Hi, we need a flat piezo XY stage that carries a lens inside an inspection camera and shifts it a fraction of a pixel between exposures, so that four pictures can be combined into a sharper one. The lens has to move at least 12 µm in both X and Y, with each step over and settled within 2 ms, all day long, without position sensors. Optics has fixed the lens: plano-convex, 27.8 mm with four flats (26.8 x 24.3 mm), 3.2 mm at the edge and 5.2 mm at the centre. Keep at least 23 x 20 mm clear over the flats. Some users will glue a filter of up to 40 g in front, and that mustn't move the focus by more than 1 µm.

The body has to fit in 64 x 58 x 8 mm and weigh under 90 g. Measured from the lens axis, the camera has M3 screws at (±21, ±20), 2 mm dowels at (24, -17.5) and (-24, 17.5), and a 3 mm rod passing through at (26.2, 0). Its two amplifier channels give -20 to 120 V on a four-way, 1.25 mm pin header: X, earth, Y, common return. The lead leaves at the front. The camera builder adds a front cover, so leave a seat for it; you close the back against fingers and dust. The metal body must be earthed. It works in dry room air, but the camera can be anywhere from -10 to 70 °C.

We'll make about 500 a year. It's a premium instrument, so performance comes before cost, within reason. We're a small precision machine shop with an optics bench: there's no money for moulds or press tools, and one technician assembles everything.

---

**What a 2 ms step asks for**

Of the 2 ms, I give 1 ms to a smooth voltage ramp and 1 ms to settling. A 15 µm step on a cycloidal ramp peaks at 2π × 15 µm / (1 ms)² = 94 m/s². I estimate 20 g for platform, holder and lens. With the 40 g filter, 0.06 kg × 94 m/s² = 5.6 N, and the weight adds 0.6 N if the camera lies on its side. I design for 10 N along each axis and for -20 to 80 °C.

Without sensors, play and friction would go straight into the picture. Roller slides have friction, and play once they wear, so the lens hangs on metal that bends.

**Both axes in one plate**

Two single-axis stages on top of each other are easier to understand, but they must share 8 mm. Each would have about half the depth to resist tilt, and one would carry the other. I put both axes in one 7 mm plate: an outer rim, a central platform and four leaves between them.

A straight leaf gives sideways but not along its length. An L-shaped leaf has a leg for each direction. Each leg is 0.4 mm thick, about 4.85 mm long and 5.2 mm deep along the optical axis, so it is soft in X and Y and stiff in focus.

**Four stacks, two channels**

The stacks are 18 x 3 x 2 mm. Each grows 18 µm at 120 V and blocks at 210 N. At the same strain a 10 mm stack would grow only 10 µm, which is too little.

One stack beside the lens would push about 18 mm off centre and twist the platform. Opposed stacks in push-pull need opposite voltages, and the header has one live pin per axis. So each axis has two stacks in parallel, one on either side of the lens, and, seen from the front, their combined thrust passes through its centre. The X stacks lie at y = ±18.2 and the Y stacks at x = ±19.2.

A pair has a stiffness of 420 N / 18 µm = 23.3 N/µm. Against the leaves and 10 N it moves (420 - 10) / (23.3 + 1.3) = 16.7 µm from 0 to 120 V. Pads, necks and epoxy take some of that, so I expect about 15 µm.

When X moves, the Y stacks must swing. Each stands between pads on necks 0.4 mm wide, stiff lengthwise and soft sideways, which spares the ceramic from bending.

**The leaves are also the preload spring**

Ceramic must not be pulled. The gap between pads is 18.06 mm, but stack and two 0.05 mm epoxy lines take 18.10 mm. The platform is held 0.04 mm aside while the epoxy sets, and the bent leaves then squeeze the stacks. The epoxy takes up length errors, so the jig alone sets the preload.

Treated as L-shaped beams, the four leaves give 4 × 7.5EI/L³, about 1400 N/mm; I count on 1300. That makes 0.04 × 1300 / 2 = 26 N a stack, or about 24 N after the stacks themselves give: 4 MPa on 6 mm².

Heat decides the material. From 20 to 80 °C steel outgrows the ceramic by about 16 × 10⁻⁶ × 18 × 60 = 0.017 mm, and -20 V takes another 0.003 mm. What remains is 0.020 × 1300 / 2 = 13 N, or about 12 N after the stacks give, less 5 N of load: 7 N, still compression. Aluminium loses 0.031 mm to heat and its leaves are nearly three times softer. It would keep about 1 N before the 5 N load, so its stacks would go into tension.

When cold, with both axes at full stroke, the leaves are bent about 0.07 mm each way. Beam bending gives 6E × 0.2 × 0.07 / 4.85² = 700 MPa, and I allow 850 MPa at the corners. Stainless 17-4PH aged to H900 yields at 1170 MPa, so the frame is made of that.

**Cutting the frame**

At 500 a year, with no press tools, the frame is milled from annealed plate on both faces, aged and deburred. Wire erosion then sizes the dowel holes and earth seat and cuts the 0.3 mm slits, so ageing cannot distort the finished leaves. Each slit goes right through and starts from a milled window, which saves start holes.

Four corner lands stand 0.1 mm proud on both faces, so the camera clamps the corners and not the narrow rim beside the stacks. A lug carries the 3.6 mm hole for the rod. Three shallow notches mark the other edges.

**Holding the glass**

The lens lies on a 0.6 mm shoulder in a milled aluminium holder, black anodised against stray light. Four nibs centre it with 0.04 mm of play, and 1.2 mm of silicone round its edge holds it softly. A press fit would strain the glass.

The holder enters from behind with a 0.05 mm bond line. Its flange stops on the platform's rear face, which sets focus and tilt without adjustment. Both ends stay 0.2 mm below the lands, so a flat seat or bench cannot touch them.

**Back cover, earth and lead**

The rear cover is 0.5 mm aluminium sheet, laser cut and anodised. It is bonded to the rim on 0.1 mm of silicone. At 80 °C it outgrows the steel by about 13 × 10⁻⁶ × 24 × 60 = 0.019 mm at its edge, which this soft line can take. It clears the moving platform by 0.25 mm.

The 0.45 mm gap between cover and holder would let in fine dust. A bead of soft silicone closes it, 0.55 mm deep and lying on the platform's rear face. At about 1 MPa and 100 mm round, it adds 1 × 100 × 0.55 / 0.45 = 120 N/mm, or 0.12 N/µm, to the 24.6 N/µm of stacks and leaves. That costs less than 0.1 µm of travel.

A turned copper pin, pressed into the rim, earths the frame. Anodising and glue would insulate the cover and the lens holder from it, so each has two spots scraped bare after anodising. Dabs of silver-filled silicone join the cover's spots to the rim, and silver-filled epoxy joins the holder's to the platform's front edge. Stacks, lens, heat-shrink sleeves, wires and plug are bought. Wiring channels in the rear face pass outside the leaves.

**Order of assembly**

1. Dowel the frame to the jig, lay in the stacks, shift the platform and wick in the epoxy.
2. Shrink the sleeves and solder the earth pin to its wire on the bench. Pass the pin and wires through the cable hole, bond the sleeve and press in the pin from behind.
3. Solder the lead and link wires to the stacks and glue them in their channels.
4. Bond the lens into its holder, then the holder into the platform, and add its two earth dabs.
5. Test the electrics and movement, then bond on the cover with its two earth dabs and fill the gap round the holder.
6. When all has cured, measure from the plug's earth contact to the cover and to the holder, with a needle probe that pierces the anodising. Then test travel and settling time, now with the bead fitted.

**Check against the brief**

- Body size: met, 58 x 52 x 7 mm including the lug, within 64 x 58 x 8 mm.
- Mass: met by calculation, 77 g against 90 g. Steel takes most of it.
- Travel of 12 µm: to be tested; about 15 µm expected.
- Step within 2 ms: to be tested. The host must ramp over about 1 ms and supply 0.6 µF × 240 V/ms = 0.14 A at the peak. A much faster step could pull on the stacks.
- Running all day: to be tested. A full stroke on both axes changes the stress in the leaves by about 6E × 0.2 × 0.015 / 4.85² = 150 MPa, on top of the steady preload.
- Focus under the filter: met by calculation. In bending and shear the leaves give about 26 N/µm, so 0.4 N moves them about 0.02 µm; 1 µm is allowed.
- Clear opening: met, 25.6 x 23.1 mm where 23 x 20 mm is asked.
- Temperature, -10 to 70 °C: met by calculation; the stacks stay compressed from -20 to 80 °C, with 7 N left when hot, and the cold leaves bear 850 of their 1170 MPa.
- Screws, dowels, rod, header and front-cover seat: met. The frame has 3.2 mm holes at (±21, ±20), 2 mm H7 holes at (24, -17.5) and (-24, 17.5), and 3.6 mm for the rod at (26.2, 0). The plug has four ways at 1.25 mm in the order asked, and the front seat is 48 x 46 mm and 0.65 mm deep. The front cover needs a cut-out for the lead.
- Earthed body: met by calculation. The wires under the cover rely on their PTFE insulation, and without the conductive dabs a damaged one could put 120 V on metal that a finger can reach. A dab under the cover, 3 mm² and 0.1 mm thick, has 10⁻⁴ Ω·m × 0.1 mm / 3 mm² = 0.003 Ω. I reject any unit that measures over 1 Ω to the cover or holder; at that limit even 1 A would raise the metal by only 1 V.
- Closed back: met against fingers and dust, with the silicone bead in the gap round the holder. Travel and settling time have to be tested with the bead fitted.
- Cost: not costed. Hardened steel and wire erosion make the frame the expensive piece, and I need prices for it and the stacks before release.
- 500 a year with one technician: not shown. That is about two units each working day, so the hours for milling, erosion and assembly have to be worked out.

The preload of 4 MPa is below the usual 10 to 20 MPa. For 10 MPa these leaves would have to stand bent by about 0.1 mm, and when cold and at full stroke they would yield. A 100 g knock with the filter fitted makes 0.06 × 981 = 59 N, more than the 48 N of preload on an axis, and would pull on the glue. The 0.3 mm slits are too wide to act as stops. This stays open: the buyer has yet to say what knocks the camera must survive, and for 100 g the leaves must be redrawn to bear more preload. The stacks are bonded in, so a failed unit is exchanged whole.

design.py (build123d, millimetres) builds the pieces and their assembly, and ends with product, the parts list, where each made piece names the folder of its shop programs. Its other words: bodies: what moves as one, the first standing still; joins: how the copies of a body hold; joints: a tree, each at 0 in the pose drawn; after: joints that move first; order: each copy with the way it comes from, and how far; show: about six seconds of the product at work; stands: false if it is held, hung or bolted down; mounted: what a wall, door or bench holds; flexes: a piece that bends as the hinge; part_of: the larger machine; in_place: wound, tied or threaded where it sits; carries: the load of its use; yearly: how many are made in a year; spec: the ratings, loads, sizes and flows of such a product; harnesses: wires and cables with their ends, holds and runs, cut to length.

FILE: design.py
"""XY piezo flexure scanner: two pairs of stacks shift a lens on a platform that hangs in four L-shaped leaves."""
from build123d import *

# Frame: z = 0 on its rear lands
FRAME_X, FRAME_Y, FRAME_T, CORNER_R = 54, 52, 7, 12
NOTCH_W, NOTCH_DEPTH, NOTCH_R = 4.6, 1.2, 3
LUG_APEX, LUG_HALF, LUG_R = 32, 6.6, 4
SCREW_X, SCREW_Y, SCREW_D = 21, 20, 3.2  # M3 clearance, ISO 273 fine
DOWEL_X, DOWEL_Y, DOWEL_D = 24, 17.5, 2  # H7 for ISO 2338 dowels
LUG_X, LUG_HOLE_D = 26.2, 3.6
LAND_X, LAND_Y, LAND_H = 14.7, 13.7, 0.1  # the four corners stand proud and take the clamping
SEAT_X, SEAT_Y, SEAT_R, BOSS_R, SEAT_DEPTH = 48, 46, 2.5, 3.8, 0.65  # cover seat in each face
LEDGE_W, DECK_DEPTH = 0.9, 0.9  # the deck keeps the moving parts clear of the covers
EDGE, SMALL_EDGE, SINK, GLUE_EDGE = 0.25, 0.15, 0.3, 0.4  # chamfers
CABLE_AT, CABLE_HOLE_D = (-15.1, 20.9), SCREW_D
EARTH_AT, EARTH_HOLE_D = (-15.2, 15.1), 2.2
EARTH_SEAT_D = 1.6  # the hole's waist, which takes the earth pin
CHANNEL = [(9, 19.5), (11.5, 20.7), (14.3, 20.7), (16.6, 15.9), (21.4, 14), (21.4, 11.5), (20.5, 9)]
CHANNEL_W = 2  # wiring channels in the rear face, between each leaf and the cover's ledge

# Stacks and flexures
STACK_L, STACK_W = 18, 3
STACK_H = 2
STACK_X, STACK_Y = 19.2, 18.2  # axes of the Y stacks and of the X stacks
STRIP_L, STRIP_T, STRIP_H, COMB_PITCH = 16, 0.15, 1.4, 0.3  # outer electrodes, with a combed edge
TAB_L, TAB_W = 4, 1  # solder tabs folded under the stack
STROKE = 0.015  # from -20 to 120 V the stacks give 0.017 against the leaves and 10 N
STACK_GLUE = 0.05  # epoxy at each end, which takes up the errors of stack and gap
BONDED_L = STACK_L + 2 * STACK_GLUE
PRELOAD = 0.04  # the leaves stand bent so far: 24 N a stack, and still 7 N at 80 C and -20 V with the work load pulling
POCKET_L, POCKET_W, POCKET_R, FLOOR_R, WINDOW_L = 22.8, 5.5, 2, 0.5, 17.2
PAD_TOP = FRAME_T - 2.8
PAD_FOOT = PAD_TOP - STACK_H
SLIT, LEAF_T = 0.3, 0.4  # the leaves give 1300 N/mm an axis; cold and at full stroke their corners bear 850 MPa
SEAT_U = (BONDED_L - PRELOAD) / 2  # u runs along a stack and v across it
LIP_U, LIP_V, LIP_R = 8.7, 1.6, 0.25
PAD_U, PAD_V, NECK_U, NECK_END = 9.5, 2.25, 10.6, 11.1  # on the slits' centre lines
NECK_V = (LEAF_T + SLIT) / 2
LEAF_AT, LEAF_END, LEAF_MITRE = 13, 17.85, 0.75

# Optics: outlines are (diameter, across the flats in x, across the flats in y, corner radius)
HOLDER = (32, 31, 28.5, 5)
HOLDER_WALL, HOLDER_LIP, LIP_T = 0.9, 2.7, 0.6
HOLDER_SUNK = 0.2  # both ends stay under the lands, so that no seat or bench touches what moves
HOLDER_H = FRAME_T - 2 * HOLDER_SUNK
FLANGE_W, FLANGE_T = 0.5, DECK_DEPTH - HOLDER_SUNK  # it lies on the platform's rear face and sets focus and tilt
GLUE = 0.05  # bond line round the holder
BOND_W = 1.2  # silicone of 55 Shore A
NIB_W, NIB_H, NIB_R, LENS_PLAY = 1.5, 1.5, 1.75, 0.04  # a nib on each flat centres the lens
LENS_EDGE, LENS_SAG = 3.2, 2  # plano-convex, f 100
COVER_T, COVER_PLAY, COVER_GAP = 0.5, 0.15, 0.45
COVER_GLUE = 0.1  # elastic bond line, on which the aluminium cover grows and shrinks against the steel rim
REAR_SEAT_DEPTH = SEAT_DEPTH + COVER_GLUE
SEAL_T = 0.55  # bead of soft silicone, 20 Shore A, that keeps dust out between the cover and the holder

# Earth pin, sleeves and plug
PIN_D, PIN_L, PIP_D, PIP_H = EARTH_SEAT_D + 0.03, PAD_TOP - PAD_FOOT, 0.9, 0.2
HEAD_D, HEAD_T, POST_D, POST_L = 2.1, 0.3, 0.8, 0.9  # stop and solder post
SLEEVE_D, BUNDLE_D = 3, 1.7  # as shrunk and glued onto the four wires
SLEEVE_FOOT, SLEEVE_RISE = 2.1, 5.4  # it lines the whole cable hole and stands on its step
SLEEVE_R, SLEEVE_LEAN, SLEEVE_TURN, SLEEVE_RUN = 10, 37, 21, 12
CUFF_D, CUFF_FROM, CUFF_L = 3.7, 3, 7.5
WAYS, PITCH = 4, 1.25  # crimp housing, 1.25 pitch
PLUG_L, PLUG_W, PLUG_T, COLLAR_L, COLLAR_W = 5, 5.4, 3.2, 0.7, 6.7
LANCE_FROM, LANCE_TO, LANCE_T, LANCE_GAP, KEY_L = 1.4, 3, 0.5, 0.3, 2.3
CAVITY_W, ENTRY_W = 0.8, 0.5

SIDES = (1, -1)
CORNERS = [(sx, sy) for sx in SIDES for sy in SIDES]
SCREWS = [(sx * SCREW_X, sy * SCREW_Y) for sx, sy in CORNERS]
DOWELS = [(s * DOWEL_X, -s * DOWEL_Y) for s in SIDES]
CHANNELS = {(sx, sy): [(sx * x, sy * y) for x, y in CHANNEL] for sx, sy in CORNERS}
SPUR = [CABLE_AT, EARTH_AT]
STACKS = [Pos(0, s * STACK_Y) for s in SIDES] + [Pos(-s * STACK_X, 0) * Rot(Z=90) for s in SIDES]


def flatted(grow=0):
    """The holder's outline, a circle with four flats, grown all round."""
    d, across_x, across_y, r = HOLDER
    with BuildSketch() as s:
        Circle(d / 2 + grow)
        Rectangle(across_x + 2 * grow, across_y + 2 * grow, mode=Mode.INTERSECT)
        fillet(s.vertices(), r + grow)
    return s.sketch


def lens_nest():
    """The holder's bore with its four nibs."""
    x, y = HOLDER[1] / 2 - HOLDER_WALL, HOLDER[2] / 2 - HOLDER_WALL
    bore, nib = flatted(-HOLDER_WALL), BOND_W - LENS_PLAY
    with BuildSketch() as s:
        add(bore)
        with Locations(Pos(0, y), Pos(0, -y), Pos(x, 0) * Rot(Z=90), Pos(-x, 0) * Rot(Z=90)):
            SlotCenterToCenter(NIB_W, 2 * nib, mode=Mode.SUBTRACT)
        fillet([v for v in s.vertices() if abs(min(abs(v.X), abs(v.Y)) - NIB_W / 2 - nib) < 0.01], NIB_R)
    return s.sketch


def groove(points, width):
    """What a wire or cutter of this width leaves along a line of points."""
    with BuildSketch() as s:
        for a, b in zip(points, points[1:]):
            SlotCenterPoint((Vector(a) + Vector(b)) / 2, b, width)
    return s.sketch


def frame_outline():
    x, y = FRAME_X / 2, FRAME_Y / 2
    out = NOTCH_R - NOTCH_DEPTH
    with BuildSketch() as s:
        RectangleRounded(FRAME_X, FRAME_Y, CORNER_R)
        Polygon((x, -LUG_HALF), (LUG_APEX, 0), (x, LUG_HALF), align=None)
        fillet([v for v in s.vertices() if abs(v.Y) < LUG_HALF + 1], LUG_R)
        with Locations(Pos(0, y + out), Pos(0, -y - out), Pos(-x - out, 0) * Rot(Z=90)):
            SlotCenterToCenter(NOTCH_W, 2 * NOTCH_R, mode=Mode.SUBTRACT)
    return s.sketch


def seat_outline(inset=0):
    """The cover seat, which goes round the four screw bosses."""
    r = BOSS_R + inset
    with BuildSketch() as s:
        Rectangle(SEAT_X - 2 * inset, SEAT_Y - 2 * inset)
        with GridLocations(2 * (SCREW_X + r), 2 * (SCREW_Y + r), 2, 2):
            RectangleRounded(4 * r, 4 * r, r, mode=Mode.SUBTRACT)
        fillet([v for v in s.vertices() if abs(v.X) > SCREW_X + 1 or abs(v.Y) > SCREW_Y + 1], SEAT_R - inset)
    return s.sketch


def slit_lines():
    """Centre lines of the slits, four a stack. Of the two beside a neck one ends blind and one runs on to a leaf,
    so that each stack stands on the rim at its minus end and pushes the platform with its plus end."""
    inner, outer = LEAF_AT - NECK_V, LEAF_AT + NECK_V

    def slit(axis, end, side, *onward):
        way = [(WINDOW_L / 2 - POCKET_R, PAD_V), (PAD_U, PAD_V), (NECK_U, NECK_V)] + ([] if onward else [(NECK_END, NECK_V)])
        return [(end * u, axis + side * v) for u, v in way] + [(end * u, v) for u, v in onward]

    x_leaf, y_leaf = [(inner, inner), (LEAF_END, inner)], [(outer, outer), (LEAF_END, outer)]
    mitre = [(outer - LEAF_MITRE, STACK_X + NECK_V), (outer, STACK_X + NECK_V - LEAF_MITRE)]
    x_slits = [slit(STACK_Y, -1, 1), slit(STACK_Y, -1, -1, (inner, STACK_Y - NECK_V), *x_leaf),
               slit(STACK_Y, 1, -1), slit(STACK_Y, 1, 1, (inner, STACK_Y + NECK_V), *x_leaf)]
    y_slits = [slit(STACK_X, -1, 1), slit(STACK_X, -1, -1, (outer, STACK_X - NECK_V), *y_leaf),
               slit(STACK_X, 1, -1), slit(STACK_X, 1, 1, *mitre, *y_leaf)]
    return ([[(u, s * v) for u, v in line] for s in SIDES for line in x_slits]
            + [[(s * v, u) for u, v in line] for s in SIDES for line in y_slits])


def stack_gap():
    """The room between two pads: seats with a round lip at each side and a relief in each corner."""
    with BuildSketch() as s:
        RectangleRounded(WINDOW_L, POCKET_W, POCKET_R)
        Rectangle(2 * (LIP_U + LIP_R), 2 * PAD_V)
        with GridLocations(2 * (LIP_U + LIP_R), 2 * (LIP_V + LIP_R), 2, 2):
            Circle(LIP_R, mode=Mode.SUBTRACT)
        Rectangle(2 * SEAT_U, 2 * LIP_V)
        with GridLocations(0, 2 * LIP_V - SLIT, 1, 2):
            SlotCenterToCenter(BONDED_L, SLIT)
    return s.sketch


def make_frame():
    front, rear = Plane.XY.offset(FRAME_T), Plane((0, 0, 0), x_dir=(1, 0, 0), z_dir=(0, 0, -1))
    deck = FRAME_T - DECK_DEPTH
    outline, seat, recess, opening, gap = frame_outline(), seat_outline(), seat_outline(LEDGE_W), flatted(GLUE), stack_gap()
    slits = [groove(line, SLIT) for line in slit_lines()]
    channels = [groove(line, CHANNEL_W) for line in (*CHANNELS.values(), SPUR)]
    with BuildPart() as p:
        extrude(outline, FRAME_T, dir=(0, 0, 1))
        for face, depth in ((front, SEAT_DEPTH), (rear, REAR_SEAT_DEPTH)):
            extrude(face * seat, depth, dir=-face.z_dir, mode=Mode.SUBTRACT)
            extrude(face * recess, DECK_DEPTH, dir=-face.z_dir, mode=Mode.SUBTRACT)
        levels = p.edges().group_by(Axis.Z)
        chamfer(levels[0] + levels[-1], EDGE)
        for face in (front, rear):  # the rim is relieved between the corner lands
            with BuildSketch(face):
                Rectangle(2 * LAND_X, 2 * FRAME_Y)
                Rectangle(2 * FRAME_X, 2 * LAND_Y)
            extrude(amount=-LAND_H, mode=Mode.SUBTRACT)
        extrude(opening, FRAME_T, dir=(0, 0, 1), mode=Mode.SUBTRACT)
        for face, depth in ((front, FRAME_T - PAD_TOP), (rear, PAD_FOOT)):
            with BuildSketch(face), Locations(STACKS):
                RectangleRounded(POCKET_L, POCKET_W, POCKET_R)
            extrude(amount=-depth, mode=Mode.SUBTRACT)
        fillet(p.edges().filter_by_position(Axis.Z, PAD_TOP - 0.01, PAD_TOP + 0.01), FLOOR_R)
        deck_face = p.faces().filter_by(Plane.XY).filter_by_position(Axis.Z, deck - 0.01, deck + 0.01)[0]
        *pockets, mouth = deck_face.inner_wires().sort_by(SortBy.LENGTH)
        chamfer([edge for wire in pockets for edge in wire.edges()], SMALL_EDGE)
        chamfer(mouth.edges(), GLUE_EDGE)
        with BuildSketch():
            add(channels)
        extrude(amount=PAD_FOOT, mode=Mode.SUBTRACT)
        for places, d, below in ((SCREWS, SCREW_D, 0), (DOWELS, DOWEL_D, 0), ([(LUG_X, 0)], LUG_HOLE_D, LAND_H)):
            with Locations(places), Locations(front.offset(-below), rear.offset(-below)):
                CounterSinkHole(d / 2, d / 2 + SINK, counter_sink_angle=90)
        with Locations((*EARTH_AT, deck)):
            CounterSinkHole(EARTH_HOLE_D / 2, EARTH_HOLE_D / 2 + SMALL_EDGE, deck - PAD_TOP, 90)
        with Locations(EARTH_AT), Locations(rear):
            CounterBoreHole(EARTH_SEAT_D / 2, EARTH_HOLE_D / 2, PAD_FOOT)
        with Locations((*CABLE_AT, FRAME_T)):  # the earth pin passes here on its wire
            CounterBoreHole(EARTH_HOLE_D / 2, CABLE_HOLE_D / 2, FRAME_T - SLEEVE_FOOT)
        with BuildSketch():
            with Locations(STACKS):
                add(gap)
            add(slits)
        extrude(amount=FRAME_T, mode=Mode.SUBTRACT)
    return p.part


def make_lens_holder():
    barrel, flange, bore, aperture = (flatted(grow) for grow in (0, FLANGE_W, -HOLDER_WALL, -HOLDER_LIP))
    nest, shoulder = lens_nest(), HOLDER_H - LIP_T
    with BuildPart() as p:
        extrude(barrel, HOLDER_H)
        extrude(flange, FLANGE_T)
        extrude(aperture, HOLDER_H, mode=Mode.SUBTRACT)
        extrude(nest, shoulder, mode=Mode.SUBTRACT)
        extrude(bore, shoulder - NIB_H, mode=Mode.SUBTRACT)
        levels = p.edges().group_by(Axis.Z)
        chamfer(levels[0] + levels[-1], SMALL_EDGE)
    return p.part


def make_lens():
    """Flat face on z = 0, convex face below."""
    edge = flatted(-HOLDER_WALL - BOND_W)
    r = HOLDER[0] / 2 - HOLDER_WALL - BOND_W + 0.4  # the blank, before edging
    with BuildPart() as p:
        with BuildSketch(Plane.XZ):
            with BuildLine():
                Polyline((0, -LENS_EDGE - LENS_SAG), (0, 0), (r, 0), (r, -LENS_EDGE))
                TangentArc((0, -LENS_EDGE - LENS_SAG), (r, -LENS_EDGE), tangent=(1, 0))
            make_face()
        revolve()
        extrude(edge, -LENS_EDGE - 2 * LENS_SAG, mode=Mode.INTERSECT)
    return p.part


def make_lens_bond():
    nest, bore, edge = lens_nest(), flatted(-HOLDER_WALL), flatted(-HOLDER_WALL - BOND_W)
    with BuildPart() as p:
        extrude(nest, -NIB_H)
        extrude(Pos(Z=-NIB_H) * bore, NIB_H - LENS_EDGE)
        extrude(edge, -LENS_EDGE, mode=Mode.SUBTRACT)
    return p.part


def make_rear_cover():
    outline, opening = seat_outline(COVER_PLAY), flatted(FLANGE_W + COVER_GAP)
    with BuildPart() as p:
        extrude(outline, COVER_T)
        extrude(opening, COVER_T, mode=Mode.SUBTRACT)
    return p.part


def make_seal():
    """It joins the cover's edge to the platform's rear face, and is drawn clear of the flange, which moves."""
    outline, opening = flatted(FLANGE_W + COVER_GAP), flatted(FLANGE_W + 2 * STROKE)
    with BuildPart() as p:
        extrude(outline, SEAL_T)
        extrude(opening, SEAL_T, mode=Mode.SUBTRACT)
    return p.part


def make_earth_pin():
    """z = 0 where its head stops on the frame."""
    with BuildPart() as p:
        with BuildSketch():
            Circle(PIN_D / 2)
        extrude(amount=PIN_L)
        chamfer(p.edges().sort_by(Axis.Z)[-1], SMALL_EDGE)
        with Locations((0, 0, PIN_L + PIP_H / 2)):
            Cone(PIP_D / 2, PIP_D / 2 - PIP_H, PIP_H)
        with Locations((0, 0, -HEAD_T / 2)):
            Cylinder(HEAD_D / 2, HEAD_T)
        with Locations((0, 0, -HEAD_T - POST_L / 2)):
            Cylinder(POST_D / 2, POST_L)
    return p.part


def make_piezo_stack():
    with BuildPart() as p:
        Box(STACK_L, STACK_W, STACK_H)
        Box(BONDED_L, 2 * (LIP_V - SLIT), STACK_H)  # its two epoxy films are drawn on it
        with Locations((0, 0, (STRIP_H - STACK_H) / 2)), GridLocations(0, STACK_W + STRIP_T, 1, 2):
            Box(STRIP_L, STRIP_T, STRIP_H)
            with Locations((0, 0, STRIP_H / 2)), GridLocations(COMB_PITCH, 0, int(STRIP_L / COMB_PITCH), 1):
                Box(COMB_PITCH / 2, STRIP_T, 2 * COMB_PITCH, mode=Mode.SUBTRACT)
        with Locations((0, 0, -(STACK_H + STRIP_T) / 2)), GridLocations(0, STACK_W + 2 * STRIP_T - TAB_W, 1, 2):
            Box(TAB_L, TAB_W, STRIP_T)
    return p.part


def sleeve_at(run, lean=SLEEVE_LEAN):
    """A place so far beyond the sleeve's bend, z along it."""
    return Pos(SLEEVE_R, 0, SLEEVE_RISE) * Rot(Y=lean) * Pos(-SLEEVE_R, 0, run)


def make_inner_sleeve():
    with BuildPart() as p:
        with BuildLine(Plane.XZ):
            Line((0, 0), (0, SLEEVE_RISE))
            bend = CenterArc((SLEEVE_R, SLEEVE_RISE), SLEEVE_R, 180, -SLEEVE_LEAN)
            PolarLine(bend @ 1, SLEEVE_RUN, 90 - SLEEVE_LEAN)
        with BuildSketch():
            Circle(SLEEVE_D / 2)
            Circle(BUNDLE_D / 2, mode=Mode.SUBTRACT)
        sweep()
    return p.part


def make_outer_sleeve():
    with BuildPart() as p:
        with BuildSketch():
            Circle(CUFF_D / 2)
        extrude(amount=CUFF_L)
        fillet(p.edges().filter_by(GeomType.CIRCLE), 0.3)
        Hole(SLEEVE_D / 2)
    return p.part


def make_plug():
    """The wires enter at x = 0; the contacts' lances lie on top."""
    ahead = (Align.MIN, Align.CENTER, Align.CENTER)
    with BuildPart() as p:
        Box(PLUG_L, PLUG_W, PLUG_T, align=ahead)
        chamfer(p.edges().group_by(Axis.X)[-1], EDGE)
        Box(COLLAR_L, COLLAR_W, PLUG_T, align=ahead)
        with Locations((0, 0, -PLUG_T / 3)):  # polarising keys
            Box(KEY_L, COLLAR_W, PLUG_T / 3, align=ahead)
        with Locations((LANCE_TO, 0, PLUG_T / 2)):
            Box(PLUG_L, PLUG_W, LANCE_T, align=ahead, mode=Mode.SUBTRACT)
        with Locations((LANCE_FROM, 0, PLUG_T / 2)), GridLocations(0, PITCH, 1, WAYS - 1):
            Box(LANCE_TO - LANCE_FROM, LANCE_GAP, 2 * LANCE_T, align=ahead, mode=Mode.SUBTRACT)
        with GridLocations(0, PITCH, 1, WAYS):
            Box(COLLAR_L, CAVITY_W, CAVITY_W, align=ahead, mode=Mode.SUBTRACT)
            with Locations((LANCE_TO, 0, PLUG_T / 2)):  # windows at the lances' tips
                Box(ENTRY_W, CAVITY_W, 3 * LANCE_T, align=ahead, mode=Mode.SUBTRACT)
            with Locations((LANCE_TO, 0, 0)):  # entries for the header's pins
                Box(PLUG_L, ENTRY_W, ENTRY_W, align=ahead, mode=Mode.SUBTRACT)
    return p.part


STACK_Z = PAD_FOOT + STACK_H / 2
HOLDER_AT = Pos(Z=HOLDER_SUNK)
LENS_AT = HOLDER_AT * Pos(Z=HOLDER_H - LIP_T)
SLEEVE_AT = Pos(*CABLE_AT, SLEEVE_FOOT) * Rot(Z=SLEEVE_TURN)
PLUG_AT = Pos(7.4, 16.5, 29.3) * Rot(44, -14, 6)


def point(place):
    return [round(c, 2) for c in place.position]


def way(axis):
    return [round(c, 3) for c in axis.direction]


if __name__ == "__main__":
    stack = make_piezo_stack()
    assembly = Compound(children=[
        Location() * make_frame(),  # Frame-1
        *[place * Pos(Z=STACK_Z) * stack for place in STACKS],  # Piezo stack
        HOLDER_AT * make_lens_holder(),  # Lens holder-1
        LENS_AT * make_lens(),  # Lens-1
        LENS_AT * make_lens_bond(),  # Lens bond-1
        Pos(Z=SEAT_DEPTH - COVER_T) * make_rear_cover(),  # Rear cover-1
        Pos(Z=DECK_DEPTH - SEAL_T) * make_seal(),  # Seal-1
        Pos(*EARTH_AT, PAD_FOOT) * make_earth_pin(),  # Earth pin-1
        SLEEVE_AT * make_inner_sleeve(),  # Inner sleeve-1
        SLEEVE_AT * sleeve_at(CUFF_FROM) * make_outer_sleeve(),  # Outer sleeve-1
        PLUG_AT * make_plug(),  # Plug-1
    ])

STACK_COPIES = [f"Piezo stack-{n}" for n in (1, 2, 3, 4)]
TAB_Z = STACK_Z - STACK_H / 2 - STRIP_T - 0.35  # wires lying on the solder tabs
WIRE_Z = (SEAT_DEPTH + PAD_FOOT) / 2
POST_AT = Pos(*EARTH_AT, WIRE_Z) * Rot(Z=90) * Pos(X=POST_D / 2)


def tabs(n, end):
    """Wires, soldered to the tabs of stack n, that leave toward that end of it: 1 is plus, 2 the return."""
    place = STACKS[n - 1] * Pos(end * TAB_L / 4, 0, TAB_Z)
    return {"on": f"Piezo stack-{n}", "by": "solder", "at": point(place), "out": [end * c for c in way(place.x_axis)],
            "pins": {pin: point(place * Pos(Y=-side * (STACK_W - TAB_W) / 2)) for pin, side in zip("12", SIDES)}}


def channel(sx, sy):
    """The way round a leaf, from the X stack to the Y stack."""
    return [[x, y, WIRE_Z] for x, y in CHANNELS[sx, sy]]


def dab(sx, sy, leg, aside=0):
    """A dab of glue in the middle of that leg of a channel; aside leaves room for a second pair."""
    a, b = map(Vector, channel(sx, sy)[leg:leg + 2])
    place = Plane((a + b) / 2, x_dir=b - a, z_dir=(0, 0, 1)).location * Pos(Y=aside)
    return {"by": "glue", "on": "Frame-1", "at": point(place), "along": way(place.x_axis)}


def under(n, end):
    """The way under stack n toward that end of it, on the cover."""
    return [point(STACKS[n - 1] * Pos(s * end * TAB_L, 0, WIRE_Z - 0.3)) for s in (-1, 1)]


def in_sleeve(place):
    return {"by": "Inner sleeve-1", "at": point(SLEEVE_AT * place), "along": way((SLEEVE_AT * place).z_axis)}


product = {
    "name": "XY piezo flexure scanner stage",
    "yearly": 500,
    "part_of": "inspection camera",
    "pieces": {
        # The frame is the preload spring: aged to H900 it yields at 1170 MPa; at 80 C it takes 0.017 off the preload
        "Frame": {"folder": "frame", "material": "stainless steel 17-4PH", "finish": "blasted stainless steel"},
        "Lens holder": {"folder": "lens_holder", "material": "aluminium 6061-T6", "finish": "black anodised"},
        "Lens bond": {"folder": "lens_bond", "material": "silicone", "finish": "#9a2f2c rubber"},
        "Rear cover": {"folder": "rear_cover", "material": "aluminium 5052-H32", "finish": "black anodised"},
        "Seal": {"folder": "seal", "material": "silicone", "finish": "black rubber"},
        "Earth pin": {"folder": "earth_pin", "material": "copper", "finish": "copper"},
        "Piezo stack": {"bought": "multilayer piezo stack actuator 3 x 2 x 18, 120 V, 18 um, 0.3 uF, 210 N, ends lapped within 0.02",
                        "material": "ceramic PZT", "finish": "#8e918c paint", "grams": 0.9},
        "Lens": {"bought": "plano-convex lens 27.8 mm with four flats, f 100 mm, coated, edged -0.05, bevel 0.1", "material": "glass",
                 "finish": "clear", "grams": 6.2},
        "Inner sleeve": {"bought": "heat-shrink sleeve 3.2/1.6, polyolefin, glue-lined", "material": "TPE", "finish": "black rubber", "grams": 0.1},
        "Outer sleeve": {"bought": "heat-shrink sleeve 4.8, polyolefin, thin wall", "material": "TPE", "finish": "black rubber", "grams": 0.03},
        "Plug": {"bought": "crimp plug housing, 4 ways, 1.25 pitch, with contacts", "material": "PA6", "finish": "#a9aca8 plastic", "grams": 0.1},
    },
    "bodies": {"frame": ["Frame-1"], "x drive": STACK_COPIES[:2], "platform": ["Lens holder-1", "Lens-1", "Lens bond-1"]},
    "joins": [*[[copy, "Frame-1", "glue"] for copy in STACK_COPIES],  # also preloaded: the epoxy is drawn into the pads of the unbent frame
              ["Earth pin-1", "Frame-1", "press"],
              # Neutral-cure silicone, with spacer beads that keep the bond line; two silver-filled dabs on bare spots earth the cover
              ["Rear cover-1", "Frame-1", "glue"],
              ["Seal-1", "Rear cover-1", "glue"], ["Seal-1", "Frame-1", "glue"],
              ["Lens holder-1", "Frame-1", "glue"],  # two dabs of silver-filled epoxy on bare spots earth it
              ["Lens bond-1", "Lens holder-1", "glue"], ["Lens-1", "Lens bond-1", "glue"],
              ["Inner sleeve-1", "Frame-1", "glue"], ["Outer sleeve-1", "Inner sleeve-1", "glue"]],
    "joints": [{"name": "x", "type": "slide", "on": "frame", "moves": "x drive", "at": [LEAF_AT, LEAF_END, STACK_Z], "axis": [1, 0, 0],
                "range": [0, STROKE], "flexes": "Frame-1"},
               {"name": "y", "type": "slide", "on": "x drive", "moves": "platform", "at": [LEAF_END, LEAF_AT, STACK_Z], "axis": [0, 1, 0],
                "range": [0, STROKE], "flexes": "Frame-1"}],
    "order": [{"put": ["Frame-1"]},
              # The gaps are cut longer than the bare stacks, which drop in freely onto the posts of a jig, level with the pads.
              # The jig holds the rim by its dowel holes; a mandrel that fills the opening moves the platform by PRELOAD in X and Y.
              # Epoxy is wicked into the eight joints and sets cold; once released, the leaves load all four stacks alike.
              {"put": STACK_COPIES, "from": [0, 0, 1], "travel": 8},
              # The lead is made on the bench: its sleeves are shrunk and the earth pin is soldered on before they meet the frame.
              {"group": "sleeves", "steps": [{"put": ["Inner sleeve-1"]},
                                             {"put": ["Outer sleeve-1"], "from": way((SLEEVE_AT * sleeve_at(0)).z_axis), "travel": 12}]},
              {"put": ["@sleeves"], "from": [0, 0, 1], "travel": 8},
              {"put": ["Earth pin-1"], "from": [0, 0, -1], "travel": 5},
              {"put": ["Plug-1"], "from": [1, 0, 0], "travel": 10},
              {"group": "optic", "steps": [{"put": ["Lens holder-1"]},
                                           {"put": ["Lens-1"], "from": [0, 0, -1], "travel": 10},
                                           {"put": ["Lens bond-1"], "in_place": "poured"}]},
              {"put": ["@optic"], "from": [0, 0, -1], "travel": 10},
              {"put": ["Rear cover-1"], "from": [0, 0, -1], "travel": 5},
              {"put": ["Seal-1"], "in_place": "poured"}],
    # Each axis has its two stacks in parallel. All four share one return, and the frame has an earth wire of its own.
    # Wires are etched to take glue
    "harnesses": [
        {"name": "Lead", "after": "Plug-1",
         "ends": {"plug": {"on": "Plug-1", "drawn": "Plug-1", "by": "DF13 4", "at": point(PLUG_AT),  # its socket is the camera's
                           "out": way(-PLUG_AT.x_axis), "row": way(-PLUG_AT.y_axis)},
                  "x": tabs(1, -1), "y": tabs(3, 1),
                  "earth": {"on": "Earth pin-1", "by": "solder", "at": point(POST_AT), "out": way(POST_AT.x_axis)}},
         "holds": {"mouth": in_sleeve(sleeve_at(SLEEVE_RUN - 1)), "root": in_sleeve(Pos(Z=SLEEVE_RISE - 1.5)), "dab": dab(-1, 1, 4)},
         "runs": [["plug", 18.4, [3.4, 18.3, 28], [-2.1, 22.4, 26], "mouth"],
                  {"via": ["mouth", 19, point(SLEEVE_AT * sleeve_at(0)), point(SLEEVE_AT * sleeve_at(0, SLEEVE_LEAN / 2)), "root"], "dressed": True},
                  ["root", 18, *channel(-1, 1)[1::-1], "x"],
                  ["root", 16, channel(-1, 1)[3], "dab", 12, "y"], ["root", 9, "earth"]],
         "wires": [["X+", "plug.1", "x.1", "AWG30 PTFE yellow", 0.01], ["PE", "plug.2", "earth.1", "AWG30 PTFE green"],
                   ["Y+", "plug.3", "y.1", "AWG30 PTFE white", 0.01], ["GND", "plug.4", "x.2", "AWG30 PTFE brown", 0.02]]},
        {"name": "X link", "after": "Plug-1", "ends": {"a": tabs(1, 1), "b": tabs(2, 1), "c": tabs(4, 1)},
         "holds": {"dab1": dab(1, 1, 1), "dab2": dab(1, 1, 4), "dab3": dab(1, -1, 1, 0.5)},
         "runs": [["a", 12, "dab1", 13, channel(1, 1)[3], "dab2", 12, "c"], ["dab3", 11.2, "b"],
                  {"via": ["dab2", 38, channel(1, 1)[6], *under(4, -1), *channel(1, -1)[:2:-1], "dab3"], "dressed": True}],
         "wires": [["X+", "a.1", "b.1", "AWG36 PTFE red", 0.01], ["GND", "a.2", "b.2", "AWG36 PTFE black", 0.01],
                   ["GND", "a.2", "c.2", "AWG36 PTFE black", 0.01]]},
        {"name": "Y link", "after": "Plug-1", "ends": {"a": tabs(3, -1), "b": tabs(4, -1)},
         "holds": {"dab1": dab(-1, -1, 4), "dab2": dab(1, -1, 4, 0.5)},
         "runs": [["a", 11.4, "dab1"], ["dab2", 11.1, "b"],
                  {"via": ["dab1", 52, *channel(-1, -1)[3::-1], *under(2, 1), *channel(1, -1)[:4], "dab2"], "dressed": True}],
         "wires": [["Y+", "a.1", "b.1", "AWG36 PTFE red", 0.01], ["GND", "a.2", "b.2", "AWG36 PTFE black", 0.01]]}],
    "show": [{"move": {"x": STROKE}, "seconds": 1.5}, {"move": {"y": STROKE}, "seconds": 1.5},
             {"move": {"x": 0}, "seconds": 1.5}, {"move": {"y": 0}, "seconds": 1.5}],
    "carries": [{"on": ["Lens holder-1"], "newtons": 0.5}],
    "spec": {"size": [58, FRAME_Y, None], "grams": 77, "volts": 120, "watts": 0.3, "range_c": [-20, 80],
             "work": [{"drive": axis, "by": "motor", "out": axis, "travel": STROKE, "newtons": 10, "rated": 420}
                      for axis in "xy"],  # the motor is a pair of stacks, rated by its blocking force
             "mates": [["Frame-1", "camera seat, four M3 on 42 x 40 and two 2 mm dowels", [0, 0, 0], [0, 0, -1]],
                       ["Plug-1", "pin header, 4 ways at 1.25", point(PLUG_AT * Pos(X=PLUG_L)), way(PLUG_AT.x_axis)]]},
    "stands": False,
    "mounted": ["Frame-1"],
}
